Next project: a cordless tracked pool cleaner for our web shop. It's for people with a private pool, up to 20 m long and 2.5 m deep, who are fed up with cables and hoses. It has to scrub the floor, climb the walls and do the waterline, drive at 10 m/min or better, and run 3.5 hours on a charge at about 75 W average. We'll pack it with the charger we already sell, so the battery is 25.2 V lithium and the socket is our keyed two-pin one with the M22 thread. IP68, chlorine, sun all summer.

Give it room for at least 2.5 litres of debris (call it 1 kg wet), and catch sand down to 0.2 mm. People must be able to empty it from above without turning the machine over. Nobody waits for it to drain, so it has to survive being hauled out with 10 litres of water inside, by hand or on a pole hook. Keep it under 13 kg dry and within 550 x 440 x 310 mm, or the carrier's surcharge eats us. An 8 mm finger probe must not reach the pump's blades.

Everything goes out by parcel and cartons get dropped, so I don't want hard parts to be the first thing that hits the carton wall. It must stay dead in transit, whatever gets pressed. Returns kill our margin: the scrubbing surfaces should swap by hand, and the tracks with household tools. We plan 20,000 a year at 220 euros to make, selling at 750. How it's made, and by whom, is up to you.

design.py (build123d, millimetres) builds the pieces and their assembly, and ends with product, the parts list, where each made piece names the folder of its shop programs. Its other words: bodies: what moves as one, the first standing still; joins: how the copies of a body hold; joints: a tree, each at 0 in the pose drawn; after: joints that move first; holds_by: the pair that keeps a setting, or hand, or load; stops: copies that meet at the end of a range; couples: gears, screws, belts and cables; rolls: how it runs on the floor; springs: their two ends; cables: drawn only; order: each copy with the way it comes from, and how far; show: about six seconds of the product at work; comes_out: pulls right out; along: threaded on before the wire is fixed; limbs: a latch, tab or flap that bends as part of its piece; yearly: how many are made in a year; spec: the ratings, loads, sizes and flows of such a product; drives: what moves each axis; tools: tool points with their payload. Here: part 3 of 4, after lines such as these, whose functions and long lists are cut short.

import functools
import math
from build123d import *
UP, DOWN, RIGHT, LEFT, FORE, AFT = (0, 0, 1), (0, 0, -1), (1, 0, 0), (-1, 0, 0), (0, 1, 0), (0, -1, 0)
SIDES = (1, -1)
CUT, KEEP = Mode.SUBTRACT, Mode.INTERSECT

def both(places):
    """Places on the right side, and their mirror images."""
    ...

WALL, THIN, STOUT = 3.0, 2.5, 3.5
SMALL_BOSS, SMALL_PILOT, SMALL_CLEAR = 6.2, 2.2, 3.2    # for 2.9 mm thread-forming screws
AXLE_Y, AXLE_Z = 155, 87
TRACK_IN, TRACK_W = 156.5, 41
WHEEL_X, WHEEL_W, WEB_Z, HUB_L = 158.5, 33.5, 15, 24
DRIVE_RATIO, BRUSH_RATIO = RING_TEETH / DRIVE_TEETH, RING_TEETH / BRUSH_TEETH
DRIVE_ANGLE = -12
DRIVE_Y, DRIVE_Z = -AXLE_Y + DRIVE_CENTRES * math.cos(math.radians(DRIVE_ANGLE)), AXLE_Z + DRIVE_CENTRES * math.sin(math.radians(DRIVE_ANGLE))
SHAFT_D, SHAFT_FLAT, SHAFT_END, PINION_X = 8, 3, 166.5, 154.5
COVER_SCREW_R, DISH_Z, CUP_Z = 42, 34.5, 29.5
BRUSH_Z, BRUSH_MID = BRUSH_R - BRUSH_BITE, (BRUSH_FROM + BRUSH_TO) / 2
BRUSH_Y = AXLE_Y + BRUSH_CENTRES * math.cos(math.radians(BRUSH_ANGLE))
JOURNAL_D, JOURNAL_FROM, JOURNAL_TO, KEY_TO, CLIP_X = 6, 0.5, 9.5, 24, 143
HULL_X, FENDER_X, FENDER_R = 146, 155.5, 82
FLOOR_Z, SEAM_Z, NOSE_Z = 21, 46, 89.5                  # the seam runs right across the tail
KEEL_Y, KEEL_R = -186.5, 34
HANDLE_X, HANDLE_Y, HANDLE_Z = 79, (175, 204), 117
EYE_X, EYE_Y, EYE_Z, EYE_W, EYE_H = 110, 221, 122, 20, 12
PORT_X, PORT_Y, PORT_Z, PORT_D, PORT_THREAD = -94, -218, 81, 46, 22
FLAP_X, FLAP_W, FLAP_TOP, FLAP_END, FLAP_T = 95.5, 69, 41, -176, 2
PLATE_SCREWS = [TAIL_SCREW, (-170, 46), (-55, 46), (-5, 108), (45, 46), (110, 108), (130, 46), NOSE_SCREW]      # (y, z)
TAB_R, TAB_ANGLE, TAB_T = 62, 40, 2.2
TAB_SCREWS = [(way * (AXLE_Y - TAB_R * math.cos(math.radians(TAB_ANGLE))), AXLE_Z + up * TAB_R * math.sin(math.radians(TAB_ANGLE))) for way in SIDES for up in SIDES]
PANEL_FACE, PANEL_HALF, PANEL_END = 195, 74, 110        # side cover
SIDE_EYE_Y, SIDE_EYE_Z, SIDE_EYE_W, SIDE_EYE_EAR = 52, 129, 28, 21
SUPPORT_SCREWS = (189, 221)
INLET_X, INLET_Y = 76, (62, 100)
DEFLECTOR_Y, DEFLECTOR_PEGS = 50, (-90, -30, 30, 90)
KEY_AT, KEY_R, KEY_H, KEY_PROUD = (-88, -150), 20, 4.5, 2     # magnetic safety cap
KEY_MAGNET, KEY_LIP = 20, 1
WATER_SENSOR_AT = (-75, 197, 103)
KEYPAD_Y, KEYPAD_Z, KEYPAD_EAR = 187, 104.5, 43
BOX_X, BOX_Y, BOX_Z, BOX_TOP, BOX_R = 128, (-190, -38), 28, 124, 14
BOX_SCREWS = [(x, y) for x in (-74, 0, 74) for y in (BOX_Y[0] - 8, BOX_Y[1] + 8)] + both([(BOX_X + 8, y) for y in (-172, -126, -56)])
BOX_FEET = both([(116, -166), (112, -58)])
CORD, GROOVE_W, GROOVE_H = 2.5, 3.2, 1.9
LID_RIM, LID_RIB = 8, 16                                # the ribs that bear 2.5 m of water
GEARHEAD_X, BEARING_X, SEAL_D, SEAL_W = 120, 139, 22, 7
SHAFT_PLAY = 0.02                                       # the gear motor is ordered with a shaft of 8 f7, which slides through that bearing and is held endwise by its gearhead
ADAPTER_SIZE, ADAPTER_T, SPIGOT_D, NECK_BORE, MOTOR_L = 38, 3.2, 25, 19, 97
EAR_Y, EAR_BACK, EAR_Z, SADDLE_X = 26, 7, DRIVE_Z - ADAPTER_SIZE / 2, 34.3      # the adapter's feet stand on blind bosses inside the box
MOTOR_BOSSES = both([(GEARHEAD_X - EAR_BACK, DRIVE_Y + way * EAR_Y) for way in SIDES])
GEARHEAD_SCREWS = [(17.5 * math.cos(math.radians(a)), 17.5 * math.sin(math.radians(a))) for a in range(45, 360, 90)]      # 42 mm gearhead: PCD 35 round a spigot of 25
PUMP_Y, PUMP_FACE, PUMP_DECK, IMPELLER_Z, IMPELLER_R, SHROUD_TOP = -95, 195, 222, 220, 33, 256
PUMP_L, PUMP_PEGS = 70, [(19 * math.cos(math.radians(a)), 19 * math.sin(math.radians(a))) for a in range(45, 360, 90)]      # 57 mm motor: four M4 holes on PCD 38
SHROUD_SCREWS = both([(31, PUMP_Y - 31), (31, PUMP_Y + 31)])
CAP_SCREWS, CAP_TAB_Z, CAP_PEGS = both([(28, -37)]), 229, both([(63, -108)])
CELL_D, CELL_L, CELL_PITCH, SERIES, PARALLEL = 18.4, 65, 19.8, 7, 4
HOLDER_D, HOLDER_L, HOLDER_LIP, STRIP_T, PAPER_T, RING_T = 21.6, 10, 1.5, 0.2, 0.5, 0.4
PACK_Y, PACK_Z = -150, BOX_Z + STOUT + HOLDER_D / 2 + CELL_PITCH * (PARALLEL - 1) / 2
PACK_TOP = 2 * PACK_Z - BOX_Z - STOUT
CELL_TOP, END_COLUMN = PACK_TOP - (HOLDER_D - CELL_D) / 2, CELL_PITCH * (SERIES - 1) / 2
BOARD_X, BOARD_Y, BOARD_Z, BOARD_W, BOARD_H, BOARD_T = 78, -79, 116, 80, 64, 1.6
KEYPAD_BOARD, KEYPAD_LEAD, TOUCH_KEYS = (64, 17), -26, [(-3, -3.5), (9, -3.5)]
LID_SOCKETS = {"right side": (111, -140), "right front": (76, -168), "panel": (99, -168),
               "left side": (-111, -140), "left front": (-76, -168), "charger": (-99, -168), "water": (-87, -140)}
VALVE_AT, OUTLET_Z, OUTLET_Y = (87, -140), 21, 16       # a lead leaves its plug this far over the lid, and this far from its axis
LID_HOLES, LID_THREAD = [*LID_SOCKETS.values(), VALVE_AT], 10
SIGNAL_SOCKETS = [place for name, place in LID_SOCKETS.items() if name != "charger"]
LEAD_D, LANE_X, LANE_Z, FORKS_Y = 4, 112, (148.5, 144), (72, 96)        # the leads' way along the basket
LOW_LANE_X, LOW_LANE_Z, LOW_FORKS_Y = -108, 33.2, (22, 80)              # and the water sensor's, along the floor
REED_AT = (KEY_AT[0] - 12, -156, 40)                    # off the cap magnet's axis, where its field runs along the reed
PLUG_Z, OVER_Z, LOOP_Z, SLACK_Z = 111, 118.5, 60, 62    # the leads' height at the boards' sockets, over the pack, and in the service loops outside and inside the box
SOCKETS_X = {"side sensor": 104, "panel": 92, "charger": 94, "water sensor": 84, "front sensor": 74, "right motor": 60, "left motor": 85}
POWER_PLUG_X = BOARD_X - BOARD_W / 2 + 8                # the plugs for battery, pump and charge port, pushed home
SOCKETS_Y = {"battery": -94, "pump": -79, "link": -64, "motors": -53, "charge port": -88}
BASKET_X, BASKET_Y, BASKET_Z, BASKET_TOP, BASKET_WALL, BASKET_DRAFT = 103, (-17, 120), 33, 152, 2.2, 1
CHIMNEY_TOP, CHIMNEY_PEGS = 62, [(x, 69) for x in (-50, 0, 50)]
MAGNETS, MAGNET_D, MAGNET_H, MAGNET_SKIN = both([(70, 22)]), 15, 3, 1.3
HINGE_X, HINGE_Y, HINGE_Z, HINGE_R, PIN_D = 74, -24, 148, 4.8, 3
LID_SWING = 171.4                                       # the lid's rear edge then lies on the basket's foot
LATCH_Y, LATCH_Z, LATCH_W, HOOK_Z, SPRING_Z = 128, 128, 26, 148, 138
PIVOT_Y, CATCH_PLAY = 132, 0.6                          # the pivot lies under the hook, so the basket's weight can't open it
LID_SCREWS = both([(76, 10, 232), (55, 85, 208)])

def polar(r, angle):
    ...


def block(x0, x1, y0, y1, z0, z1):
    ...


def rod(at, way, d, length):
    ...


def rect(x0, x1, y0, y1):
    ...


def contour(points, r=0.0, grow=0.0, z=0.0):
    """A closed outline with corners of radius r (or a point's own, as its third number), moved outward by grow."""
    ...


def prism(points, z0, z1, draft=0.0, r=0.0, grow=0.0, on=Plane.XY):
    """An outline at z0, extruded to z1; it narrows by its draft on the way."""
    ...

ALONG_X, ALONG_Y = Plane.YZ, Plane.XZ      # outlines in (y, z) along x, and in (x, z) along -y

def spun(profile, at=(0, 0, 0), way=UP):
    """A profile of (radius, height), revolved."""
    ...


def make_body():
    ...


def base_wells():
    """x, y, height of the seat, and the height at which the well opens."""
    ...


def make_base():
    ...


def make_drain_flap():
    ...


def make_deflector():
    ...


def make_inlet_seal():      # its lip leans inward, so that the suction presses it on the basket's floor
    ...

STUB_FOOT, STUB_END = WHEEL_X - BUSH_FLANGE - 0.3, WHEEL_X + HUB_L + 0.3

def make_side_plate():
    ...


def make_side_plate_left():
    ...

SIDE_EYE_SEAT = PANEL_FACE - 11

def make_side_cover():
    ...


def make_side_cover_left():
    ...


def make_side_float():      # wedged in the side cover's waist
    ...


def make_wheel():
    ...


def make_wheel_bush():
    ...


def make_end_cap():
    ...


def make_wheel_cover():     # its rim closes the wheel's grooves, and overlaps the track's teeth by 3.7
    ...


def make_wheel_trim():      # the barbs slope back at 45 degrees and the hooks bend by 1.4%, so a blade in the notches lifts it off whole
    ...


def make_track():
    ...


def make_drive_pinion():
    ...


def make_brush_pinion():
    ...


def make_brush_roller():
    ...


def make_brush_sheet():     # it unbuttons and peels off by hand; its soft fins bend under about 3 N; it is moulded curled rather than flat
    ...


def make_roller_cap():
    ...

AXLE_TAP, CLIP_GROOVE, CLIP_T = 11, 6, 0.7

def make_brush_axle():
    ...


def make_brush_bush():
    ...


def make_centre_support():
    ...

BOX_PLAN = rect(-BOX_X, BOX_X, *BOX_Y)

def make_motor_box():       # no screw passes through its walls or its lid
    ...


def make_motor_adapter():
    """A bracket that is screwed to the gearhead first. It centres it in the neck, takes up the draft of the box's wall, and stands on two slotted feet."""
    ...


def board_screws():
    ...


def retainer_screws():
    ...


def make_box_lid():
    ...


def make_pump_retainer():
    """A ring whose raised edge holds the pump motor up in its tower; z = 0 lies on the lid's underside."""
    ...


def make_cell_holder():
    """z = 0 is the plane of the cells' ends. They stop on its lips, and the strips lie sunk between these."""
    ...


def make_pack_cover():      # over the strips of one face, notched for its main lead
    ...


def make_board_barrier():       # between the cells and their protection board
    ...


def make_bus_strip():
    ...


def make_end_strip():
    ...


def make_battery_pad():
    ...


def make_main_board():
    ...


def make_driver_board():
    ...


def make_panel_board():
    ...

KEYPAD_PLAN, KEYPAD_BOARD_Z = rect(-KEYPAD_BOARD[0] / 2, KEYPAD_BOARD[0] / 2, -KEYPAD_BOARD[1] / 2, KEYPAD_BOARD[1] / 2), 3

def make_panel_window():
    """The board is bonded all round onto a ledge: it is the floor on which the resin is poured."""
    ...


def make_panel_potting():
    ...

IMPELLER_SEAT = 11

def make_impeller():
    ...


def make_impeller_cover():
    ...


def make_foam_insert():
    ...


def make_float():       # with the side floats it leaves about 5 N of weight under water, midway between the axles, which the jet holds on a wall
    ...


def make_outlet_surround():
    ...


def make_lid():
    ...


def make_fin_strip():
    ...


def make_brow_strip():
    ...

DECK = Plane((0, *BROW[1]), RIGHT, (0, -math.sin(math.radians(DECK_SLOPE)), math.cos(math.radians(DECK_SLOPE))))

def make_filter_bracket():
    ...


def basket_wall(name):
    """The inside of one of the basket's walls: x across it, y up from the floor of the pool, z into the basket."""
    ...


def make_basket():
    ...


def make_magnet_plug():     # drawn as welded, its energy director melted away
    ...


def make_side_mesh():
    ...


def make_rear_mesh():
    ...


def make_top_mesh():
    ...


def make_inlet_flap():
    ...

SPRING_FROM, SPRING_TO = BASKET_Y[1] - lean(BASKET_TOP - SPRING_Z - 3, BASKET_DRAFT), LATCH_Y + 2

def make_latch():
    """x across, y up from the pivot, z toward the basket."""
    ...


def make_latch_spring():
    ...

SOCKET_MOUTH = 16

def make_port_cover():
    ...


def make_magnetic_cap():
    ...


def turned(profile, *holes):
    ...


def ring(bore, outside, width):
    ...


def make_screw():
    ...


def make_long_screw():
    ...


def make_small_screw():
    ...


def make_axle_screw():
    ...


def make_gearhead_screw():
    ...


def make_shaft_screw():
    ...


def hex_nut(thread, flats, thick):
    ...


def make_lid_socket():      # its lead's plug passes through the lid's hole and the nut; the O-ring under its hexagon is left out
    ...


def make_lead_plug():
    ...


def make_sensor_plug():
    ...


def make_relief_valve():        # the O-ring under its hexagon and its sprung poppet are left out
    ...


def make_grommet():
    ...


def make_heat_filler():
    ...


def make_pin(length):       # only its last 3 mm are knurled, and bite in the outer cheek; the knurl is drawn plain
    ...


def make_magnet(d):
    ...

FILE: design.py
def make_cell():        # without its shrink sleeve
    return turned([(0, 0), (8.8, 0), (CELL_D / 2, 0.5), (CELL_D / 2, CELL_L - RING_T - 0.5), (8.8, CELL_L - RING_T), (3.3, CELL_L - RING_T), (3.3, CELL_L), (0, CELL_L)])


def make_clip():
    return turned([(3, 0), (6, 0), (6, CLIP_T), (3, CLIP_T)], block(0, 7, -2.6, 2.6, -1, 2))


def make_lip_seal():
    """Its closed back, at z = 0, lies on the dry side. The groove and the main lip face the water, whose pressure closes the lip; grease lies between the lips."""
    return turned([(3.9, 0.5), (7, 0.5), (7.5, 0), (SEAL_D / 2 + 0.15, 0), (SEAL_D / 2 + 0.15, SEAL_W), (9.6, SEAL_W), (9, 2), (5.8, 2), (5.6, 6.4), (4.6, 6.4), (3.9, 5.6), (4.6, 3.6), (4.6, 1.8)])


def make_box_seal():
    path = contour(BOX_PLAN, BOX_R, GROOVE_W / 2 - 1, BOX_TOP - GROOVE_H + CORD / 2)
    with BuildPart() as cord:
        with BuildSketch(Plane(path @ 0, z_dir=path % 0)):
            Circle(CORD / 2)
        sweep(path=path)
    return cord.part


def make_gearmotor():
    return turned([(0, -MOTOR_L), (17.5, -MOTOR_L), (17.5, 9 - MOTOR_L), (18.5, 9 - MOTOR_L), (18.5, -38), (21, -38), (21, 0), (SPIGOT_D / 2, 0), (SPIGOT_D / 2, 2), (4.03, 2), (4.03, -12), (0, -12)],
                  *(rod((x, y, 0), DOWN, 3, 8) for x, y in GEARHEAD_SCREWS))


def motor_shaft(start, end, flat_from, play=0.0):
    r = (SHAFT_D - play) / 2
    return turned([(0, start), (r, start), (r, end - 0.5), (3.5, end), (2, end), (2, end - AXLE_TAP), (0, end - AXLE_TAP)], block(SHAFT_FLAT, 5, -5, 5, flat_from, end + 1))


def make_drive_shaft():     # the gear motor's own output shaft
    return motor_shaft(-11.9, SHAFT_END - GEARHEAD_X, PINION_X - 0.3 - GEARHEAD_X, SHAFT_PLAY)


def make_pump_motor():
    return turned([(0, -PUMP_L), (27, -PUMP_L), (28.5, 2 - PUMP_L), (28.5, -1), (27.5, 0), (9.5, 0), (9.5, 2), (4.03, 2), (4.03, -66), (0, -66)], *(rod((x, y, 0), DOWN, 4, 9) for x, y in PUMP_PEGS))


def make_pump_shaft():      # the pump motor's own shaft
    return motor_shaft(-65.9, IMPELLER_Z + IMPELLER_SEAT - PUMP_FACE, IMPELLER_Z - 0.3 - PUMP_FACE)


def module(*solids, holes=()):
    """A potted unit: its blocks, and its screw holes along z."""
    with BuildPart() as unit:
        add(list(solids))
        for x, y in holes:
            add(rod((x, y, -20), UP, SMALL_CLEAR, 40), mode=CUT)
    return unit.part


def make_front_sensor():
    return module(prism(rect(-EYE_W / 2, EYE_W / 2, -EYE_H / 2, EYE_H / 2), 0, WALL + 2, r=2, on=ALONG_Y), block(-13, 13, -16, -WALL - 1.2, -8, 8), block(-5, 5, -27, -15, 5.5, 8), holes=[(0, -22)])


SIDE_EYE_BACK, SENSOR_PLUG_L = 10, 20


def make_side_sensor():
    return module(prism(rect(-SIDE_EYE_W / 2, SIDE_EYE_W / 2, -EYE_H / 2, EYE_H / 2), -SIDE_EYE_BACK, PANEL_FACE - SIDE_EYE_SEAT, r=1), block(-SIDE_EYE_EAR - 4, SIDE_EYE_EAR + 4, -4, 4, -THIN, 0),
                  rod((0, 0, -SIDE_EYE_BACK), DOWN, 6.04, 5.8), holes=both([(SIDE_EYE_EAR, 0)]))


def make_water_sensor():
    return module(block(-28, -5, -8, 8, 0, 11), block(-6, 5, -5, 5, 0, THIN), *(rod((-22 + dx, 7, 5), FORE, 3, 7) for dx in (0, 11)), holes=[(0, 0)])


def make_reed_switch():
    return module(block(-14, 14, 5, 12, 0, 6), block(-14, 14, -5, 6, 0, THIN), holes=[(0, 0)])


def make_protection_board():
    return module(block(-45, 45, -19, 19, 0, BOARD_T), block(-30, 30, -14, 10, 1, 5), block(34, 43, -12, 12, 1, 6))


def make_touch_pad():       # 8 high when free, drawn as squeezed between a key's electrode and the window
    return module(block(-3, 3, -2.5, 2.5, 0, HANDLE_Z - 2 - KEYPAD_Z - KEYPAD_BOARD_Z - BOARD_T))


def make_desiccant():
    return module(prism(rect(-16, 16, -22, 22), 0, 10, 20, 5))


def make_charging_socket():
    with BuildPart() as socket:
        add(spun([(0, -14), (PORT_THREAD / 2, -14), (PORT_THREAD / 2, 0), (15, 0), (15, 1.9), (SOCKET_MOUTH / 2, 1.9), (SOCKET_MOUTH / 2, -8), (0, -8)]))
        add([*(rod((x, 0, -9), UP, 2, 9) for x in (-3, 3)), block(-1, 1, -8.5, -5, -9, -6.3), block(-5, 5, -4, 9, -22, -13)])
    return socket.part


# ---------------------------------------------------------------- places
def at(point, way=UP, turn=0.0):
    return Plane(point, z_dir=way).location * Rot(Z=turn)

def outward(side, x, y, z, turn=0.0):
    """On an axle of the right (1) or left (-1) side: z points outward, y up."""
    return Plane((side * x, y, z), (0, side, 0), (side, 0, 0)).location * Rot(Z=turn)


def meshed(side, angle, ratio):
    """The turn of a pinion that stands at this angle in its ring gear."""
    return (angle if side > 0 else 180 - angle) * (1 - ratio)


FRONT_TURN, BRUSH_TURN = 240, -90


def wheel_places(z=0.0, turning=True):
    return [outward(side, WHEEL_X + z, y, AXLE_Z, side * turn * turning) for side in SIDES for y, turn in ((-AXLE_Y, 0), (AXLE_Y, FRONT_TURN))]


def drive_places(x, turning=True):
    return [outward(side, x, DRIVE_Y, DRIVE_Z, meshed(side, DRIVE_ANGLE, DRIVE_RATIO) * turning) for side in SIDES]


def brush_places(x=0.0):
    return [outward(side, x, BRUSH_Y, BRUSH_Z, BRUSH_TURN) for side in SIDES]


def on_pack(column, height, end, turn=0):
    """At a column of cells, on the pack's front (1) or rear (-1) face; z points out of that face."""
    return Plane(((column - (SERIES - 1) / 2) * CELL_PITCH, PACK_Y + end * CELL_L / 2, PACK_Z + height), (-end, 0, 0), (0, end, 0)).location * Rot(X=turn)


def cell_places():
    """Column by column; the plus poles of the odd columns face forward."""
    return [on_pack(c, (r - (PARALLEL - 1) / 2) * CELL_PITCH, (-1) ** c, 180) for c in range(SERIES) for r in range(PARALLEL)]


PORT = Plane((PORT_X, PORT_Y, PORT_Z), RIGHT, AFT).location
KEYPAD = Pos(0, KEYPAD_Y, KEYPAD_Z)

if __name__ == "__main__":
    wheel, wheel_bush, end_cap, wheel_cover, wheel_trim, track = make_wheel(), make_wheel_bush(), make_end_cap(), make_wheel_cover(), make_wheel_trim(), make_track()
    drive_pinion, brush_pinion, adapter, plug, long_screw, touch_pad = make_drive_pinion(), make_brush_pinion(), make_motor_adapter(), make_magnet_plug(), make_long_screw(), make_touch_pad()
    roller, brush_sheet, roller_cap, brush_axle, brush_bush = make_brush_roller(), make_brush_sheet(), make_roller_cap(), make_brush_axle(), make_brush_bush()
    drain_flap, holder, cell, strip, end_strip, pad, side_mesh = make_drain_flap(), make_cell_holder(), make_cell(), make_bus_strip(), make_end_strip(), make_battery_pad(), make_side_mesh()
    screw_35, screw_29, screw_42, screw_m3, shaft_screw = make_screw(), make_small_screw(), make_axle_screw(), make_gearhead_screw(), make_shaft_screw()
    gearmotor, drive_shaft, lip_seal, lid_socket, clip, magnet = make_gearmotor(), make_drive_shaft(), make_lip_seal(), make_lid_socket(), make_clip(), make_magnet(MAGNET_D)
    inner_ring, outer_ring, cell_ring, lid_nut = ring(8, 12.5, 7), ring(12.6, 22, 7), ring(9, 17.6, RING_T), hex_nut(12, 18, 6)
    lead_plug, sensor_plug, grommet, pack_cover = make_lead_plug(), make_sensor_plug(), make_grommet(), make_pack_cover()
    front_sensor, side_sensor, hinge_pin, side_float = make_front_sensor(), make_side_sensor(), make_pin(12), make_side_float()
    assembly = Compound(children=[
        Pos() * make_base(),  # Base-1
        Pos() * make_body(),  # Body-1
        Pos() * make_side_plate(),  # Side plate right-1
        Pos() * make_side_plate_left(),  # Side plate left-1
        Pos() * make_side_cover(),  # Side cover right-1
        Pos() * make_side_cover_left(),  # Side cover left-1
        *[Pos(side * FLAP_X, 0, 0) * drain_flap for side in SIDES],  # Drain flap
        Pos(0, DEFLECTOR_Y, FLOOR_Z) * make_deflector(),  # Inlet deflector-1
        Pos() * make_inlet_seal(),  # Inlet seal-1
        *[at((x, y, z - THIN), DOWN) * screw_35 for x, y, z, _ in base_wells()],  # Body screw
        *[outward(side, HULL_X + STOUT, y, z) * screw_35 for side in SIDES for y, z in PLATE_SCREWS],  # Plate screw
        *[outward(side, FENDER_X + TAB_T, y, z) * screw_29 for side in SIDES for y, z in TAB_SCREWS],  # Side cover screw
        *[outward(side, FENDER_X, 0, AXLE_Z) * side_float for side in SIDES],  # Side float
        *[outward(side, TRACK_IN, 0, AXLE_Z) * track for side in SIDES],  # Track
        *[place * wheel for place in wheel_places()],  # Wheel
        *[place * wheel_bush for place in wheel_places()],  # Wheel bush
        *[place * end_cap for place in wheel_places(STUB_END - WHEEL_X, False)],  # End cap
        *[place * screw_42 for place in wheel_places(STUB_END - WHEEL_X + WALL, False)],  # End cap screw
        *[place * wheel_cover for place in wheel_places()],  # Wheel cover
        *[place * Pos(*polar(COVER_SCREW_R, turn)) * screw_29 for place in wheel_places(CUP_Z + 2) for turn in (60, 180, 300)],  # Wheel cover screw
        *[place * wheel_trim for place in wheel_places()],  # Wheel trim
        *[place * drive_pinion for place in drive_places(PINION_X)],  # Drive pinion
        *[place * brush_pinion for place in brush_places(PINION_X)],  # Brush pinion
        *[place * shaft_screw for place in drive_places(SHAFT_END + 2) + brush_places(SHAFT_END + 2)],  # Pinion screw
        *[place * roller for place in brush_places()],  # Brush roller
        *[place * brush_sheet for place in brush_places()],  # Brush sheet
        *[place * roller_cap for place in brush_places()],  # Roller cap
        *[place * brush_axle for place in brush_places()],  # Brush axle
        *[place * clip for place in brush_places(CLIP_X + 0.05)],  # Axle clip
        *[outward(side, HULL_X, BRUSH_Y, BRUSH_Z, 90) * brush_bush for side in SIDES],  # Brush bush
        Pos() * make_centre_support(),  # Centre support-1
        *[at((0, y, NOSE_Z - WALL), DOWN) * screw_35 for y in SUPPORT_SCREWS],  # Support screw
        Pos() * make_motor_box(),  # Motor box-1
        Pos() * make_box_seal(),  # Box seal-1
        Pos() * make_box_lid(),  # Box lid-1
        *[at((x, y, BOX_TOP + WALL + LID_RIM)) * long_screw for x, y in BOX_SCREWS],  # Box lid screw
        *[at((x, y, BOX_Z - THIN), DOWN) * screw_35 for x, y in BOX_FEET],  # Box foot screw
        *[place * gearmotor for place in drive_places(GEARHEAD_X, False)],  # Drive motor
        *[place * drive_shaft for place in drive_places(GEARHEAD_X)],  # Drive shaft
        *[place * adapter for place in drive_places(GEARHEAD_X, False)],  # Motor adapter
        *[place * outer_ring for place in drive_places(BEARING_X)],  # Bearing outer ring
        *[place * inner_ring for place in drive_places(BEARING_X)],  # Bearing inner ring
        *[place * lip_seal for place in drive_places(BEARING_X + SEAL_W) + [Pos(0, PUMP_Y, PUMP_FACE + WALL)]],  # Lip seal
        *[place * Pos(x, y, WALL) * screw_m3 for place in drive_places(GEARHEAD_X, False) for x, y in GEARHEAD_SCREWS],  # Gearhead screw
        *[at((x, y, EAR_Z + WALL)) * screw_35 for x, y in MOTOR_BOSSES],  # Adapter screw
        *[place * cell for place in cell_places()],  # Cell
        *[place * Pos(0, 0, CELL_L - RING_T) * cell_ring for place in cell_places()],  # Cell ring
        *[on_pack(3, 0, end) * holder for end in SIDES],  # Cell holder
        *[on_pack(c + 0.5, 0, -(-1) ** c) * strip for c in range(SERIES - 1)],  # Bus strip
        *[on_pack(c, 0, end) * end_strip for c, end in ((0, 1), (SERIES - 1, -1))],  # End strip
        *[on_pack(3, 0, end) * Pos(0, 0, HOLDER_LIP) * pack_cover for end in SIDES],  # Pack cover
        Pos(0, PACK_Y, CELL_TOP) * make_board_barrier(),  # Board barrier-1
        Pos(0, PACK_Y, CELL_TOP + PAPER_T) * make_protection_board(),  # Protection board-1
        *[Pos(side * END_COLUMN, PACK_Y, CELL_TOP) * pad for side in SIDES],  # Battery pad
        Pos(0, BOARD_Y, BOX_Z + STOUT) * make_desiccant(),  # Desiccant-1
        Pos(*REED_AT) * make_reed_switch(),  # Reed switch-1
        Pos(*REED_AT) * Pos(0, 0, THIN) * screw_29,  # Reed screw-1
        Pos(-BOARD_X, BOARD_Y, BOARD_Z) * Rot(Y=180) * make_main_board(),  # Main board-1
        Pos(BOARD_X, BOARD_Y, BOARD_Z) * Rot(Y=180) * make_driver_board(),  # Driver board-1
        *[at((x, y, BOARD_Z - BOARD_T), DOWN) * screw_29 for x, y in board_screws()],  # Board screw
        *[Pos(x, y, BOX_TOP + WALL) * lid_socket for x, y in SIGNAL_SOCKETS],  # Lid socket
        *[at((x, y, BOX_TOP + WALL), UP) * lead_plug for x, y in SIGNAL_SOCKETS],  # Lead plug
        Pos(*LID_SOCKETS["charger"], BOX_TOP + WALL) * lid_socket,  # Charge lead socket-1
        at((*LID_SOCKETS["charger"], BOX_TOP + WALL), UP, 180) * lead_plug,  # Charge lead plug-1
        Pos(*VALVE_AT, BOX_TOP + WALL) * make_relief_valve(),  # Relief valve-1
        *[at((x, y, BOX_TOP), DOWN) * lid_nut for x, y in LID_HOLES],  # Lid nut
        Pos(0, PUMP_Y, PUMP_FACE) * make_pump_motor(),  # Pump motor-1
        Pos(0, PUMP_Y, PUMP_FACE) * make_pump_shaft(),  # Pump shaft-1
        Pos(0, PUMP_Y) * make_heat_filler(),  # Heat filler-1
        Pos(0, PUMP_Y, BOX_TOP) * make_pump_retainer(),  # Pump retainer-1
        *[at((x, y, BOX_TOP - WALL), DOWN) * screw_35 for x, y in retainer_screws()],  # Retainer screw
        Pos(0, PUMP_Y, IMPELLER_Z) * make_impeller(),  # Impeller-1
        Pos(0, PUMP_Y, IMPELLER_Z + IMPELLER_SEAT + THIN) * shaft_screw,  # Impeller screw-1
        Pos() * make_impeller_cover(),  # Impeller cover-1
        *[Pos(x, y, PUMP_DECK + WALL) * screw_35 for x, y in SHROUD_SCREWS],  # Impeller cover screw
        Pos() * make_float(),  # Float-1
        Pos() * make_foam_insert(),  # Foam insert-1
        Pos() * make_outlet_surround(),  # Outlet surround-1
        *[Pos(x, y, CAP_TAB_Z + WALL) * screw_35 for x, y in CAP_SCREWS],  # Outlet screw
        *[Pos(side * EYE_X, EYE_Y, EYE_Z) * front_sensor for side in SIDES],  # Front sensor
        *[at((side * EYE_X, EYE_Y - 22, EYE_Z + 5.5), DOWN) * screw_29 for side in SIDES],  # Front sensor screw
        *[outward(side, SIDE_EYE_SEAT, SIDE_EYE_Y, SIDE_EYE_Z) * side_sensor for side in SIDES],  # Side sensor
        *[at((side * (SIDE_EYE_SEAT - THIN), SIDE_EYE_Y + way * SIDE_EYE_EAR, SIDE_EYE_Z), (-side, 0, 0)) * screw_29 for side in SIDES for way in SIDES],  # Side sensor screw
        *[at((side * (SIDE_EYE_SEAT - SIDE_EYE_BACK), SIDE_EYE_Y, SIDE_EYE_Z), (-side, 0, 0)) * sensor_plug for side in SIDES],  # Sensor plug
        *[outward(side, HULL_X, SIDE_EYE_Y, SIDE_EYE_Z) * grommet for side in SIDES],  # Grommet
        Pos(*WATER_SENSOR_AT) * make_water_sensor(),  # Water sensor-1
        Pos(*WATER_SENSOR_AT) * Pos(0, 0, THIN) * screw_29,  # Water sensor screw-1
        KEYPAD * make_panel_window(),  # Panel window-1
        KEYPAD * Pos(0, 0, KEYPAD_BOARD_Z) * make_panel_board(),  # Panel board-1
        *[KEYPAD * Pos(x, y, KEYPAD_BOARD_Z + BOARD_T) * touch_pad for x, y in TOUCH_KEYS],  # Touch pad
        KEYPAD * make_panel_potting(),  # Panel potting-1
        *[at((side * KEYPAD_EAR, KEYPAD_Y, KEYPAD_Z), DOWN) * screw_29 for side in SIDES],  # Panel screw
        PORT * make_charging_socket(),  # Charging socket-1
        PORT * Pos(0, 0, -WALL - 4.6) * hex_nut(PORT_THREAD, 27, 4),  # Socket nut-1
        PORT * make_port_cover(),  # Port cover-1
        at((*KEY_AT, FLOOR_Z), DOWN) * make_magnetic_cap(),  # Magnetic cap-1
        Pos(*KEY_AT, FLOOR_Z + KEY_H - KEY_LIP - MAGNET_H) * make_magnet(KEY_MAGNET),  # Cap magnet-1
        *[Pos(x, y, z) * magnet for z in (BASKET_Z - MAGNET_SKIN - MAGNET_H, BASKET_Z + MAGNET_SKIN) for x, y in MAGNETS],  # Magnet
        *[at((x, y, BASKET_Z - MAGNET_SKIN - MAGNET_H), DOWN) * plug for x, y in MAGNETS],  # Base plug
        *[at((x, y, BASKET_Z + MAGNET_SKIN + MAGNET_H)) * plug for x, y in MAGNETS],  # Basket plug
        Pos() * make_basket(),  # Basket-1
        *[basket_wall(name).location * side_mesh for name in ("right", "left")],  # Side mesh
        basket_wall("rear").location * make_rear_mesh(),  # Rear mesh-1
        Pos() * make_inlet_flap(),  # Inlet flap-1
        Plane((0, LATCH_Y, LATCH_Z), RIGHT, AFT).location * make_latch(),  # Latch-1
        at((-18, PIVOT_Y, LATCH_Z), RIGHT) * make_pin(35),  # Latch pin-1
        at((0, SPRING_FROM, SPRING_Z), FORE) * make_latch_spring(),  # Latch spring-1
        *[at((side * (HINGE_X - 6.5), HINGE_Y, HINGE_Z), (side, 0, 0)) * hinge_pin for side in SIDES],  # Hinge pin
        Pos() * make_filter_bracket(),  # Filter bracket-1
        DECK.location * make_top_mesh(),  # Top mesh-1
        Pos() * make_lid(),  # Lid-1
        *[at((x, y, z - THIN), DOWN) * screw_35 for x, y, z in LID_SCREWS],  # Lid screw
        Pos() * make_fin_strip(),  # Fin strip-1
        Pos() * make_brow_strip(),  # Brow strip-1
    ])


# ---------------------------------------------------------------- the product
def made(name, material, finish, **more):
    return {name: {"folder": name.lower().replace(" ", "_"), "material": material, "finish": finish, **more}}


def some(name, *numbers):
    return [f"{name}-{n}" for n in numbers]


def every(name, count, first=1):
    return some(name, *range(first, first + count))


def tapped(d, pitch, places, top, depth, male=False):
    return [{"male": male, "d": d, "pitch": pitch, "from": [x, y, top], "to": [x, y, top - depth]} for x, y in places]


def put(copies, way=None, travel=0, **more):
    return {"put": copies, **({"from": way, "travel": travel} if way else {}), **more}


def cable(d, colour, *corners):
    """A lead that runs straight from corner to corner, with a bend of a little over three diameters' radius at each."""
    p = [Vector(corner) for corner in corners]
    ways = [(b - a).normalized() for a, b in zip(p, p[1:])]
    points = [(p[0], ways[0])]
    for corner, u, v in zip(p[1:], ways, ways[1:]):
        r, half = 3.1 * d, math.radians(u.get_angle(v)) / 2
        points += [(corner - u * r * math.tan(half), u), (corner + (v - u).normalized() * r * (1 / math.cos(half) - 1), (u + v).normalized()), (corner + v * r * math.tan(half), v)]
    points.append((p[-1], ways[-1]))
    return {"d": d, "finish": f"{colour} rubber", "through": [["chassis", [round(n, 2) for n in point], [round(n, 3) for n in way]] for point, way in points]}


def to_socket(name, x):
    """A lid socket's own lead, to its plug at a board's rear edge."""
    return cable(LEAD_D, "black", (x, BOARD_Y - BOARD_H / 2, PLUG_Z), (*LID_SOCKETS[name], PLUG_Z - 14), (*LID_SOCKETS[name], BOX_TOP + WALL - LID_THREAD))


def from_plug(name, *onward):
    """A unit's lead, from its plug on the lid."""
    x, y = LID_SOCKETS[name]
    return cable(LEAD_D, "black", (x, y + math.copysign(OUTLET_Y, onward[0][1] - y), PLUG_TOP), *onward)


def service_loop(x, z):
    """Slack beside the basket: with it the body is held 120 over the base while the plugs are pushed on."""
    return [(x, -14, z), (x, -14, LOOP_Z), (x, 16, LOOP_Z), (x, 16, z)]


PLUG_TOP = BOX_TOP + WALL + OUTLET_Z


def sensor_leads(side):
    """To the side sensor and the front sensor."""
    name = NAMES[side]
    return [to_socket(f"{name} side", side * SOCKETS_X["side sensor"]), to_socket(f"{name} front", side * SOCKETS_X["front sensor"]),
            from_plug(f"{name} side", (side * 111, -100, PLUG_TOP), (side * 124, -50, 143), *service_loop(side * 124, 141)[:3], (side * 124, 16, SIDE_EYE_Z), (side * 124, SIDE_EYE_Y, SIDE_EYE_Z),
                      (side * (SIDE_EYE_SEAT - SIDE_EYE_BACK - SENSOR_PLUG_L), SIDE_EYE_Y, SIDE_EYE_Z)),
            from_plug(f"{name} front", (side * 76, -100, PLUG_TOP), (side * 110, -45, LANE_Z[0]), *service_loop(side * 110, LANE_Z[0]), (side * LANE_X, 55, LANE_Z[0]), (side * LANE_X, 135, LANE_Z[0]),
                      (side * (EYE_X + 8), 175, EYE_Z - 3), (side * (EYE_X + 8), EYE_Y - 16, EYE_Z - 3))]


def battery_lead(colour, way):
    """From the protection board to its plug on the driver board, with a loop that lets the box's lid be lifted."""
    x, y, plug = 2.5 * way - 7.5, PACK_Y + 39.5 + 1.75 * way, SOCKETS_Y["battery"] + 2.5 * way
    return cable(2.6, colour, (x, PACK_Y + 8, PACK_TOP + 5.3), (x, PACK_Y + 18, OVER_Z), (x, y, OVER_Z), (x, y, SLACK_Z), (14 - way, y, SLACK_Z), (14 - way, y, PLUG_Z),
                 (32 - way, plug, PLUG_Z), (POWER_PLUG_X, plug, PLUG_Z))


def pack_lead(d, colour, column, end, pad):
    """From a strip on the pack's front (1) or rear (-1) face, over its top edge to a pad of the protection board."""
    x, y = (column - (SERIES - 1) / 2) * CELL_PITCH, PACK_Y + end * (CELL_L / 2 + STRIP_T + d / 2)
    past_pad = [(x - math.copysign(15, x), y, PACK_TOP + 5)] * (column in (0, SERIES - 1))
    return cable(d, colour, (x, y, PACK_TOP - 14), (x, y, PACK_TOP + 5), *past_pad, (pad, PACK_Y + end * 16, PACK_TOP + PAPER_T + d / 2))


WHITE, BLACK, GREY, ORANGE = "white plastic", "#141416 plastic", "#55585c plastic", "#ff8c00 plastic"
GEARMOTOR = "42 mm DC gear motor 24 V 13 W, 25:1, 120 rpm, with Hall encoder, side lead and stainless shaft"
PUMP_MOTOR = "57 mm DC motor 24 V 95 W, 3000 rpm, with ball bearings, 85 C thermal cut-out and stainless shaft"
NAMES = {1: "right", -1: "left"}
SIDE_NUMBERS = [(side, NAMES[side], k) for k, side in enumerate(SIDES, 1)]
WHEELS = [(f"{NAMES[side]} {end} wheel", side, y) for side in SIDES for end, y in (("rear", -AXLE_Y), ("front", AXLE_Y))]


def side_steps(side, name, k):
    out, rear, front = (side, 0, 0), 2 * k - 1, 2 * k
    return [
        {"group": f"{name} brush", "steps": [
            put(some("Brush roller", k)), put(some("Roller cap", k), out, 20), put(some("Brush axle", k), out, 150),
            put(some("Axle clip", k), UP, 20)]},
        put([f"@{name} brush"], out, 160),
        {"group": f"{name} plate", "steps": [put([f"Side plate {name}-1"]), put(some("Brush bush", k), (-side, 0, 0), 15)]},
        put([f"@{name} plate"], out, 40), put(every("Plate screw", len(PLATE_SCREWS), len(PLATE_SCREWS) * (k - 1) + 1), out, 20), put(some("Grommet", k), out, 15),
        put([f"Drive pinion-{k}", f"Brush pinion-{k}"], out, 20), put(some("Pinion screw", k, k + 2), out, 15),
        {"group": f"{name} cover", "steps": [put([f"Side cover {name}-1"]), put(some("Side sensor", k), (-side, 0, 0), 45), put(some("Side sensor screw", rear, front), (-side, 0, 0), 40),
                                             put(some("Side float", k), (-side, 0, 0), 40), put(some("Sensor plug", k), (-side, 0, 0), 25)]},
        put([f"@{name} cover"], out, 50), put(every("Side cover screw", 4, 4 * k - 3), out, 45),
        *(step for n in (rear, front) for step in ({"group": f"wheel {n}", "steps": [put(some("Wheel", n)), put(some("Wheel bush", n), (-side, 0, 0), 30)]}, put([f"@wheel {n}"], out, 45))),
        put(some("End cap", rear, front), out, 20), put(some("End cap screw", rear, front), out, 25),
        put(some("Track", k), out, 50),     # it is hooked over the front wheel and rolled onto the rear one
        put(some("Wheel cover", rear, front), out, 15), put(every("Wheel cover screw", 6, 6 * k - 5), out, 15), put(some("Wheel trim", rear, front), out, 15),
        put(some("Brush sheet", k), in_place="wound")]


def cell_rings(first):
    """The rings on every other column of cells."""
    return [ring_ for c in range(first, SERIES, 2) for ring_ in every("Cell ring", PARALLEL, c * PARALLEL + 1)]


def motor_steps(side, k):
    """The greased shaft slides through its bearing, which centres it before the adapter's feet are screwed down."""
    out = (side, 0, 0)
    return [{"group": f"drive {k}", "steps": [put([f"Drive motor-{k}", f"Drive shaft-{k}"]), put(some("Motor adapter", k), out, 60), put(every("Gearhead screw", 4, 4 * k - 3), out, 50)]},
            put([f"@drive {k}"], path=[[-44 * side, 0, 0], [0, 0, 80]]), put(every("Adapter screw", 2, 2 * k - 1), UP, 80), put(some("Lip seal", k), out, 30)]


product = {
    "name": "Cordless tracked pool cleaner",
    "yearly": 20000,
    "pieces": {
        **made("Base", "ASA", WHITE), **made("Body", "ASA", WHITE),
        **made("Side plate right", "ASA", WHITE), **made("Side plate left", "ASA", WHITE),
        **made("Side cover right", "ASA", WHITE), **made("Side cover left", "ASA", WHITE),
        **made("Drain flap", "silicone", "#d6d6d0 rubber"), **made("Inlet deflector", "TPE", "dark grey rubber"), **made("Inlet seal", "silicone", "#d6d6d0 rubber"),
        **made("Track", "TPU", "#38383a rubber"), **made("Wheel", "acetal (POM)", GREY), **made("Wheel bush", "acetal (POM)", WHITE), **made("End cap", "acetal (POM)", GREY),
        **made("Wheel cover", "ASA", WHITE), **made("Wheel trim", "ASA", BLACK), **made("Drive pinion", "acetal (POM)", WHITE), **made("Brush pinion", "acetal (POM)", WHITE),
        **made("Brush roller", "ABS", BLACK), **made("Brush sheet", "TPE", "#2c2c2e rubber"), **made("Roller cap", "ABS", BLACK),
        **made("Brush axle", "stainless steel 316", "stainless steel", threads=tapped(4, 0.7, [(0, 0)], SHAFT_END, AXLE_TAP)),
        **made("Brush bush", "acetal (POM)", WHITE), **made("Centre support", "acetal (POM)", WHITE),
        **made("Motor box", "PC-ABS V0", BLACK), **made("Box lid", "PC-ABS V0", BLACK), **made("Cell holder", "PC-ABS V0", GREY),
        **made("Bus strip", "steel DC01", "nickel"), **made("End strip", "steel DC01", "nickel"),       # nickel plated, spot welded to the cells' steel cans
        **made("Battery pad", "foam", "dark grey foam"), **made("Motor adapter", "PC-ABS V0", GREY), **made("Pump retainer", "PC-ABS V0", GREY),
        **made("Pack cover", "card", "#6f8f80 paper"), **made("Board barrier", "card", "#6f8f80 paper"),
        **made("Main board", "FR4", "green plastic"), **made("Driver board", "FR4", "green plastic"), **made("Panel board", "FR4", "green plastic"),
        **made("Panel window", "PC", "clear"),
        **made("Impeller", "PP-GF30", "#e0cf9a plastic"), **made("Impeller cover", "ABS", BLACK), **made("Foam insert", "foam", "white foam"), **made("Float", "foam", "white foam"),
        **made("Side float", "foam", "white foam"),     # these three are closed-cell bead foam of 50 g a litre
        **made("Outlet surround", "ASA", BLACK), **made("Port cover", "rubber EPDM", "#48484a rubber"), **made("Magnetic cap", "rubber EPDM", "#48484a rubber"),
        **made("Basket", "PP", GREY), **made("Filter bracket", "PP", BLACK), **made("Lid", "ASA", BLACK),
        **made("Side mesh", "PP", WHITE, flexible=True), **made("Rear mesh", "PP", WHITE, flexible=True), **made("Top mesh", "PP", WHITE, flexible=True),
        **made("Inlet flap", "silicone", "#d6d6d0 rubber"), **made("Latch", "acetal (POM)", "light grey plastic"), **made("Latch spring", "stainless steel 304", "stainless steel"),
        **made("Fin strip", "ASA", ORANGE), **made("Brow strip", "ASA", ORANGE), **made("Base plug", "ASA", WHITE), **made("Basket plug", "PP", GREY),
        **{name: {"bought": "TAPPING 3.5x13", "finish": "stainless steel", "material": "stainless steel 316"} for name in
           ("Body screw", "Plate screw", "Support screw", "Box foot screw", "Impeller cover screw", "Outlet screw", "Lid screw", "Adapter screw", "Retainer screw")},
        **{name: {"bought": "TAPPING 2.9x9.5", "finish": "stainless steel", "material": "stainless steel 316"} for name in
           ("Side cover screw", "Wheel cover screw", "Reed screw", "Board screw", "Front sensor screw", "Side sensor screw", "Water sensor screw", "Panel screw")},
        **{name: {"bought": size, "finish": "stainless steel", "material": "stainless steel 316"} for name, size in
           (("End cap screw", "TAPPING 4.2x16"), ("Box lid screw", "TAPPING 3.5x19"), ("Axle clip", "DIN6799 6"), ("Lid nut", "ISO4035 M12x1.5"),
            ("Pinion screw", "ISO7380 M4x10"), ("Gearhead screw", "ISO10642 M3x10"))},      # these two come with a locking patch on the thread
        **{name: {"bought": f"pin 3 h9 x {length}, knurled at one end", "finish": "stainless steel", "material": "stainless steel 316"} for name, length in (("Latch pin", 35), ("Hinge pin", 12))},
        "Impeller screw": {"bought": "left-hand button head screw M4x10", "finish": "stainless steel", "material": "stainless steel 316", "threads": tapped(4, 0.7, [(0, 0)], 0, 10, True)},
        # M8 to IEC 61076-2-104: the charger's pair is B-coded and uses two pins a pole, so it mates with none of the 3.3 V ones
        **{name: {"bought": f"{kind} M8 panel socket IP68 {amps} A, M12 front mount, with O-ring, lead and JST plug", "finish": BLACK, "material": "PA6", "grams": 7,
                  "threads": tapped(12, 1.5, [(0, 0)], 0, LID_THREAD, True) + tapped(8, 1, [(0, 0)], 11, 7, True)}
           for name, kind, amps in (("Lid socket", "A-coded", 4), ("Charge lead socket", "B-coded five-pin", 3))},
        **{name: {"bought": f"overmoulded angled {kind} M8 plug IP68 {amps} A", "finish": BLACK, "material": "PA6", "grams": 4, "threads": tapped(8, 1, [(0, 0)], 11, 6.5)}
           for name, kind, amps in (("Lead plug", "A-coded", 4), ("Charge lead plug", "B-coded five-pin", 3))},
        "Sensor plug": {"bought": "overmoulded snap-in M8 plug IP68", "finish": BLACK, "material": "PA6", "grams": 2},
        "Relief valve": {"bought": "one-way pressure relief valve 0.3 bar IP68, M12, with O-ring", "finish": GREY, "material": "PA6", "grams": 3,      # the box is leak-tested through its hole
                         "threads": tapped(12, 1.5, [(0, 0)], 0, LID_THREAD, True)},
        "Grommet": {"bought": "split grommet for a 4 mm lead in a 12 mm hole", "finish": "black rubber", "material": "rubber EPDM", "grams": 1},
        "Cell ring": {"bought": "self-adhesive fish paper ring for 18650 plus poles, 17.6 x 9 x 0.4", "finish": "#6f8f80 paper", "material": "card"},
        "Heat filler": {"bought": "two-part pourable silicone gap filler 1.5 W/mK", "finish": "grey rubber", "material": "silicone", "grams": 55},      # leads the pump motor's heat to the wetted tower
        "Touch pad": {"bought": "self-adhesive conductive foam pad 6 x 5 x 8", "finish": "grey foam", "material": "foam"},
        "Bearing outer ring": {"bought": "BEARING 608"}, "Bearing inner ring": {"bought": "BEARING 608"},
        "Cell": {"bought": "lithium-ion 18650 3.6 V 3.0 Ah in a nickel-plated steel can", "material": "steel DC01", "finish": "nickel", "grams": 46}, "Magnet": {"bought": "MAGNET 15x3"}, "Cap magnet": {"bought": "MAGNET 20x3"},
        "Lip seal": {"bought": "double lip shaft seal 8x22x7 NBR", "finish": "black rubber", "material": "rubber NBR", "grams": 4},
        "Box seal": {"bought": "O-ring 250x2.5 NBR 50 Shore A", "finish": "black rubber", "material": "rubber NBR", "grams": 5},
        "Drive motor": {"bought": GEARMOTOR, "finish": "zinc steel", "grams": 630, "threads": tapped(3, 0.5, GEARHEAD_SCREWS, 0, 8)},
        "Drive shaft": {"bought": GEARMOTOR, "finish": "stainless steel", "material": "stainless steel 316", "grams": 20, "threads": tapped(4, 0.7, [(0, 0)], SHAFT_END - GEARHEAD_X, AXLE_TAP)},
        "Pump motor": {"bought": PUMP_MOTOR, "finish": "blackened steel", "grams": 810},
        "Pump shaft": {"bought": PUMP_MOTOR, "finish": "stainless steel", "material": "stainless steel 316", "grams": 38,
                       "threads": tapped(4, 0.7, [(0, 0)], IMPELLER_Z + IMPELLER_SEAT - PUMP_FACE, AXLE_TAP)},
        "Protection board": {"bought": "7S lithium protection board 25.2 V 20 A with separate charge port, thermistor and switch input", "finish": "green plastic", "grams": 40},
        "Desiccant": {"bought": "self-adhesive silica gel sachet 10 g", "finish": "white fabric", "grams": 10},
        "Reed switch": {"bought": "reed switch 0.5 A, normally closed, screw mount", "finish": WHITE, "grams": 5},
        "Front sensor": {"bought": "potted infrared distance sensor 3.3 V IP68, front mount", "finish": BLACK, "grams": 14},
        "Side sensor": {"bought": "potted infrared distance sensor 3.3 V IP68, flange mount", "finish": BLACK, "grams": 14},
        "Water sensor": {"bought": "potted two-electrode water sensor 3.3 V IP68", "finish": BLACK, "grams": 10},
        "Panel potting": {"bought": "polyurethane potting resin", "finish": BLACK, "grams": 4},
        "Charging socket": {"bought": "keyed two-pin charging socket IP68 30 V 5 A, M22", "finish": BLACK, "grams": 16, "threads": tapped(PORT_THREAD, 1.5, [(0, 0)], 0, 14, True)},
        "Socket nut": {"bought": "nylon lock nut M22x1.5", "finish": BLACK, "material": "PA6", "grams": 2, "threads": tapped(PORT_THREAD, 1.5, [(0, 0)], 4, 4)},
    },
    "bodies": {
        "chassis": ["Base-1"],
        **{name: [*(f"{piece}-{n}" for piece in ("Wheel", "Wheel bush", "Wheel cover", "Wheel trim")), *every("Wheel cover screw", 3, 3 * n - 2)] for n, (name, _, _) in enumerate(WHEELS, 1)},
        **{f"{name} pinion": [f"{piece}-{k}" for piece in ("Drive shaft", "Bearing inner ring", "Drive pinion", "Pinion screw")] for _, name, k in SIDE_NUMBERS},
        **{f"{name} brush": [*(f"{piece}-{k}" for piece in ("Brush axle", "Brush roller", "Brush sheet", "Roller cap", "Axle clip", "Brush pinion")), f"Pinion screw-{k + 2}"] for _, name, k in SIDE_NUMBERS},
        "impeller": ["Pump shaft-1", "Impeller-1", "Impeller screw-1"],
        "basket": ["Basket-1", "Side mesh-1", "Side mesh-2", "Rear mesh-1", "Inlet flap-1", "Magnet-3", "Magnet-4", *every("Basket plug", 2), "Latch pin-1", "Latch spring-1", "Hinge pin-1", "Hinge pin-2"],
        "latch": ["Latch-1"],
        "lid": ["Filter bracket-1", "Top mesh-1", "Lid-1", "Fin strip-1", "Brow strip-1", *every("Lid screw", 4)],
        "port cover": ["Port cover-1"],
        "magnetic cap": ["Magnetic cap-1", "Cap magnet-1"],
    },

    "joins": [
        # the bushes are keyed as well, and shut in both ways; plastics are welded by ultrasound, the strips by spot welds
        *([f"{a}-{n}", f"{b}-{n}", how] for n in range(1, 5) for a, b, how in (("Wheel bush", "Wheel", "press"), ("Wheel trim", "Wheel cover", "snap"))),
        *(join for _, name, k in SIDE_NUMBERS for join in (
            [f"Drain flap-{k}", "Base-1", "snap"], [f"Roller cap-{k}", f"Brush roller-{k}", "press"], [f"Brush bush-{k}", f"Side plate {name}-1", "press"],
            [f"Axle clip-{k}", f"Brush axle-{k}", "snap"], [f"Bearing outer ring-{k}", "Motor box-1", "press"],
            [f"Lip seal-{k}", "Motor box-1", "press"], [f"Base plug-{k}", "Base-1", "weld"], [f"Basket plug-{k}", "Basket-1", "weld"], [f"Side mesh-{k}", "Basket-1", "weld"],
            [f"Hinge pin-{k}", "Basket-1", "press"], [f"Pack cover-{k}", f"Cell holder-{k}", "glue"], [f"Touch pad-{k}", "Panel board-1", "glue"],
            [f"Side float-{k}", f"Side cover {name}-1", "press"], [f"Grommet-{k}", f"Side plate {name}-1", "snap"], [f"Sensor plug-{k}", f"Side sensor-{k}", "press"],
            [f"Brush sheet-{k}", f"Brush roller-{k}", "snap"])),
        *([f"Cell ring-{n}", f"Cell-{n}", "glue"] for n in range(1, SERIES * PARALLEL + 1)),
        *([cell_, holder_, "glue"] for cell_ in every("Cell", SERIES * PARALLEL) for holder_ in every("Cell holder", 2)),
        *([f"Bus strip-{c + 1}", cell_, "weld"] for c in range(SERIES - 1) for cell_ in every("Cell", 2 * PARALLEL, c * PARALLEL + 1)),
        *([f"End strip-{n}", cell_, "weld"] for n, c in ((1, 0), (2, SERIES - 1)) for cell_ in every("Cell", PARALLEL, c * PARALLEL + 1)),
        ["Board barrier-1", "Cell-16", "glue"], ["Protection board-1", "Board barrier-1", "glue"], ["Battery pad-1", "Cell-28", "glue"], ["Battery pad-2", "Cell-4", "glue"],
        ["Inlet seal-1", "Base-1", "press"], ["Desiccant-1", "Motor box-1", "glue"], ["Lip seal-3", "Box lid-1", "press"], ["Inlet deflector-1", "Base-1", "snap"], ["Inlet flap-1", "Basket-1", "snap"],
        ["Rear mesh-1", "Basket-1", "weld"], ["Top mesh-1", "Filter bracket-1", "weld"], ["Latch pin-1", "Basket-1", "press"],
        ["Fin strip-1", "Lid-1", "weld"], ["Brow strip-1", "Lid-1", "weld"], ["Magnetic cap-1", "Cap magnet-1", "overmould"],
        ["Foam insert-1", "Impeller cover-1", "press"], ["Float-1", "Box lid-1", "press"], ["Heat filler-1", "Box lid-1", "glue"], ["Heat filler-1", "Pump motor-1", "glue"],
        ["Panel board-1", "Panel window-1", "glue"], ["Panel potting-1", "Panel window-1", "glue"], ["Panel potting-1", "Panel board-1", "glue"],
    ],
    "joints": [
        *({"name": name, "type": "hinge", "on": "chassis", "moves": name, "at": [side * (WHEEL_X + HUB_L / 2), y, AXLE_Z], "axis": LEFT} for name, side, y in WHEELS),
        *({"name": f"{name} pinion", "type": "hinge", "on": "chassis", "moves": f"{name} pinion", "at": [side * BEARING_X, DRIVE_Y, DRIVE_Z], "axis": LEFT} for side, name, _ in SIDE_NUMBERS),
        *({"name": f"{name} brush", "type": "hinge", "on": "chassis", "moves": f"{name} brush", "at": [side * HULL_X, BRUSH_Y, BRUSH_Z], "axis": LEFT} for side, name, _ in SIDE_NUMBERS),
        {"name": "impeller", "type": "hinge", "on": "chassis", "moves": "impeller", "at": [0, PUMP_Y, PUMP_FACE], "axis": DOWN},
        {"name": "filter", "type": "slide", "on": "chassis", "moves": "basket", "at": [0, sum(BASKET_Y) / 2, BASKET_Z], "axis": UP, "range": [0, 250], "comes_out": True},      # two pairs of magnets hold it down, with 18 N
        {"name": "latch", "type": "hinge", "on": "basket", "moves": "latch", "at": [0, PIVOT_Y, LATCH_Z], "axis": RIGHT, "range": [0, 15], "after": {"filter": 250}},
        {"name": "lid", "type": "hinge", "on": "basket", "moves": "lid", "at": [0, HINGE_Y, HINGE_Z], "axis": RIGHT, "range": [0, LID_SWING], "after": {"filter": 250, "latch": 15}, "holds_by": "hand"},
        {"name": "port cover", "type": "slide", "on": "chassis", "moves": "port cover", "at": [PORT_X, PORT_Y, PORT_Z], "axis": AFT, "range": [0, 30], "comes_out": True,
         "holds_by": ["Port cover-1", "Charging socket-1"]},
        {"name": "magnetic cap", "type": "slide", "on": "chassis", "moves": "magnetic cap", "at": [*KEY_AT, FLOOR_Z], "axis": DOWN, "range": [0, 8], "comes_out": True,
         "holds_by": ["Magnetic cap-1", "Base-1"]},     # this key is taken right away before the robot runs; its range is the room over the floor
    ],
    "stops": [{"joint": "filter", "at": 0, "between": ["Basket-1", "Base-1"]}, {"joint": "latch", "at": 0, "between": ["Latch-1", "Basket-1"]},
              {"joint": "lid", "at": 0, "between": ["Filter bracket-1", "Basket-1"]}, {"joint": "lid", "at": LID_SWING, "between": ["Lid-1", "Basket-1"]}],
    "springs": [{"copy": "Latch spring-1", "from": ["basket", [0, SPRING_FROM, SPRING_Z]], "to": ["latch", [0, SPRING_TO, SPRING_Z]]}],
    "limbs": [
        *({"name": f"{name} drain flap", "of": f"Drain flap-{k}", "box": [[-FLAP_W, -230, 10], [FLAP_W, KEEL_Y, 50]], "at": [0, KEEL_Y, FLOOR_Z + 1], "axis": RIGHT, "range": [0, 25]} for _, name, k in SIDE_NUMBERS),
        {"name": "inlet flap", "of": "Inlet flap-1", "box": [[-INLET_X, INLET_Y[0] + 11, CHIMNEY_TOP - 1], [INLET_X, INLET_Y[1] + 1, CHIMNEY_TOP + 3]], "at": [0, INLET_Y[0] + 11, CHIMNEY_TOP + 0.75], "axis": RIGHT, "range": [0, 60]}],
    "couples": [couple for _, name, k in SIDE_NUMBERS for couple in (
        {"follows": f"{name} pinion", "drive": f"{name} rear wheel", "ratio": DRIVE_RATIO, "between": [f"Drive pinion-{k}", f"Wheel-{2 * k - 1}"]},
        {"follows": f"{name} front wheel", "drive": f"{name} rear wheel", "between": [f"Wheel-{2 * k}", f"Wheel-{2 * k - 1}"], "belt": f"Track-{k}"},
        {"follows": f"{name} brush", "drive": f"{name} front wheel", "ratio": BRUSH_RATIO, "between": [f"Brush pinion-{k}", f"Wheel-{2 * k}"]})],
    "rolls": {"along": FORE, "wheels": [[f"{name} rear wheel", f"Wheel-{2 * k - 1}"] for _, name, k in SIDE_NUMBERS]},      # the wheels run inside the tracks, and these on the floor
    "drives": [
        *({"joint": f"{name} rear wheel", "by": [f"Drive motor-{k}", f"Drive shaft-{k}"], "rated": 3, "peak": 8, "speed": 129} for _, name, k in SIDE_NUMBERS),
        {"joint": "impeller", "by": ["Pump motor-1", "Pump shaft-1"], "rated": 0.23, "peak": 0.55, "speed": 18000}],
    "tools": [{"on": "Basket-1", "at": [0, sum(BASKET_Y) / 2, 80], "payload_kg": 1}],       # a basket of wet leaves and sand, estimated
    # Rails
    #   25.2 V (29.4 V full), 13 A peak: 7S4P pack > protection board's load port > driver board J1 > 15 A fuse > bridges and pump switch
    #   standby 3.3 V, 15 mA: micro-power regulator on the driver board > touch panel only; switched off, the robot draws 0.35 mA
    #   3.3 V, 0.6 A: step-down converter on the driver board, off until the panel's power key or timer enables it > motor controller, encoders, and by the link to main board and sensors
    #   5 V, 20 mA: regulator on the driver board > the pump switch's gate driver
    #   charge, 29.4 V, 2.5 A: socket > main board J5 > fuse and blocking diode > J6 > protection board's own charge port; it has its own return, and can't feed the drives
    # Loads and inputs
    #   pump motor, 3.8 A rated, 9.6 A peak: low-side MOSFET with freewheel diode, driver board J2, two wires of 1.5 mm2; the cut-out in the motor opens if it jams
    #   drive motors, 1.5 A peak each, with their Hall encoders: one DRV8871 bridge each, driver board J3 (right) and J4 (left), six cores
    #   right infrared sensors: driver board J6 and J7, passed on by the link J5; left ones: main board J2 and J3; three cores each
    #   water sensor: main board J4, three cores; touch panel: driver board J8, four cores; gyroscope, radio and the optocoupler that senses the charger: on the main board
    #   stop: the magnetic cap opens the reed switch on the protection board's switch input, which opens both its ports: nothing runs and nothing charges
    # The controller runs the motors at 20 to 100%: the pump at its rated 95 W on walls, at about 30 W on the floor, which makes 75 W on average
    # Inside the box each lead ends in a keyed JST or XT30 plug, which is left out
    "cables": [
        pack_lead(2.6, "black", 0, 1, -40), pack_lead(2.6, "red", SERIES - 1, -1, 28),
        *(pack_lead(1.2, "white", c + 0.5, -(-1) ** c, (c - 2.5) * 8) for c in range(SERIES - 1)),
        battery_lead("black", -1), battery_lead("red", 1),
        *(cable(2.6, colour, (12, SOCKETS_Y["pump"] + dy, PUMP_FACE - PUMP_L), (12, SOCKETS_Y["pump"] + dy, PLUG_Z), (POWER_PLUG_X, SOCKETS_Y["pump"] + dy, PLUG_Z)) for colour, dy in (("red", -2.5), ("black", 2.5))),
        *(cable(LEAD_D, "grey", (tail, DRIVE_Y + 17.5, DRIVE_Z), (tail, y, DRIVE_Z), (x, y, DRIVE_Z), (x, SOCKETS_Y["motors"], PLUG_Z - 3))      # these leave the encoders' caps sideways
          for tail, y, x in ((GEARHEAD_X - MOTOR_L + 4.5, -55, SOCKETS_X["right motor"]), (MOTOR_L - GEARHEAD_X - 4.5, -48, SOCKETS_X["left motor"]))),
        cable(3, "red", (-16, PACK_Y + 8, PACK_TOP + 5.5), (-16, PACK_Y + 18, OVER_Z), (-16, -110, OVER_Z), (-16, -110, SLACK_Z),
              *((x, SOCKETS_Y["charge port"], z) for x, z in ((-16, SLACK_Z), (-16, PLUG_Z), (-POWER_PLUG_X, PLUG_Z)))),
        cable(LEAD_D, "grey", *((x, SOCKETS_Y["link"], z) for x, z in ((BOARD_X - BOARD_W / 2, PLUG_Z), (26, PLUG_Z), (0, PLUG_Z - 12), (-26, PLUG_Z), (BOARD_W / 2 - BOARD_X, PLUG_Z)))),
        cable(2, "white", *((REED_AT[0] + dx, REED_AT[1] + 8.5, z) for dx, z in ((14, REED_AT[2] + 3), (21, REED_AT[2] + 3), (21, 96))), (-76, -108, 98), (-22, -108, 98), (-22, -112, OVER_Z), (-22, PACK_Y + 18, OVER_Z), (-22, PACK_Y + 8, PACK_TOP + 5)),
        *sensor_leads(1), *sensor_leads(-1),
        to_socket("water", -SOCKETS_X["water sensor"]), to_socket("panel", SOCKETS_X["panel"]), to_socket("charger", -SOCKETS_X["charger"]),
        from_plug("water", (-87, -105, PLUG_TOP), (-116, -50, 143), (-116, -14, 143), (-116, -14, 70), (LOW_LANE_X, -14, LOW_LANE_Z), (LOW_LANE_X, 134, LOW_LANE_Z),
                  (WATER_SENSOR_AT[0] - 17, 134, WATER_SENSOR_AT[2] + 6), (WATER_SENSOR_AT[0] - 17, WATER_SENSOR_AT[1] - 8, WATER_SENSOR_AT[2] + 6)),
        from_plug("panel", (99, -105, PLUG_TOP), (117, -50, LANE_Z[1]), *service_loop(117, LANE_Z[1]), (LANE_X, 55, LANE_Z[1]), (LANE_X, 124, LANE_Z[1]), (90, 156, 100),
                  (KEYPAD_LEAD, 156, KEYPAD_Z - 9.5), (KEYPAD_LEAD, KEYPAD_Y, KEYPAD_Z - 9.5), (KEYPAD_LEAD, KEYPAD_Y, KEYPAD_Z + KEYPAD_BOARD_Z)),
        from_plug("charger", (-99, PORT_Y + 17, PLUG_TOP), (PORT_X, PORT_Y + 18, PORT_Z + 9)),
    ],
    "order": [
        put(["Base-1"]), put(every("Drain flap", 2), DOWN, 30), put(["Inlet deflector-1"], DOWN, 15), put(every("Magnet", 2), DOWN, 15), put(every("Base plug", 2), DOWN, 15),
        put(["Inlet seal-1"], UP, 20), put(["Water sensor-1"], UP, 30), put(["Water sensor screw-1"], UP, 30),
        {"group": "motor box", "steps": [
            put(["Motor box-1"]),       # each bearing is pressed in by its outer ring while the box is empty, with an anvil behind the neck
            *(put([f"Bearing outer ring-{k}", f"Bearing inner ring-{k}"], (side, 0, 0), 35) for side, _, k in SIDE_NUMBERS),
            put(["Reed switch-1", "Desiccant-1"], UP, 95), put(["Reed screw-1"], UP, 95), *(step for side, _, k in SIDE_NUMBERS for step in motor_steps(side, k)),
            {"group": "battery", "steps": [
                put(["Cell holder-1"]), put(cell_rings(1), AFT, 20), put(every("Cell", SERIES * PARALLEL), AFT, 20), put(cell_rings(0), AFT, 10), put(["Cell holder-2"], AFT, 20),
                put([*some("Bus strip", 1, 3, 5), "End strip-2"], AFT, 10), put([*some("Bus strip", 2, 4, 6), "End strip-1"], FORE, 10),
                put(["Board barrier-1"], UP, 10), put(["Protection board-1"], UP, 10), put(["Pack cover-1"], FORE, 10), put(["Pack cover-2"], AFT, 10), put(every("Battery pad", 2), UP, 10)]},
            put(["@battery"], UP, 100), put(["Box seal-1"], UP, 10),
            {"group": "box lid", "steps": [
                put(["Box lid-1"]), put(["Pump motor-1", "Pump shaft-1"], DOWN, 135), put(["Heat filler-1"], in_place="poured"),      # with the lid upside down
                put(["Pump retainer-1"], DOWN, 30), put(every("Retainer screw", 4), DOWN, 30), put(["Lip seal-3"], UP, 40),
                put([*every("Lid socket", len(SIGNAL_SOCKETS)), "Charge lead socket-1", "Relief valve-1"], UP, 25), put(every("Lid nut", len(LID_HOLES)), DOWN, 15),
                put(["Main board-1", "Driver board-1"], DOWN, 15), put(every("Board screw", 8), DOWN, 15)]},
            put(["@box lid"], UP, 30), put(every("Box lid screw", len(BOX_SCREWS)), UP, 30), put(["Float-1"], UP, 100)]},
        put(["@motor box"], UP, 120), put(every("Box foot screw", len(BOX_FEET)), DOWN, 25), put([*every("Lead plug", len(SIGNAL_SOCKETS)), "Charge lead plug-1"], UP, 20),
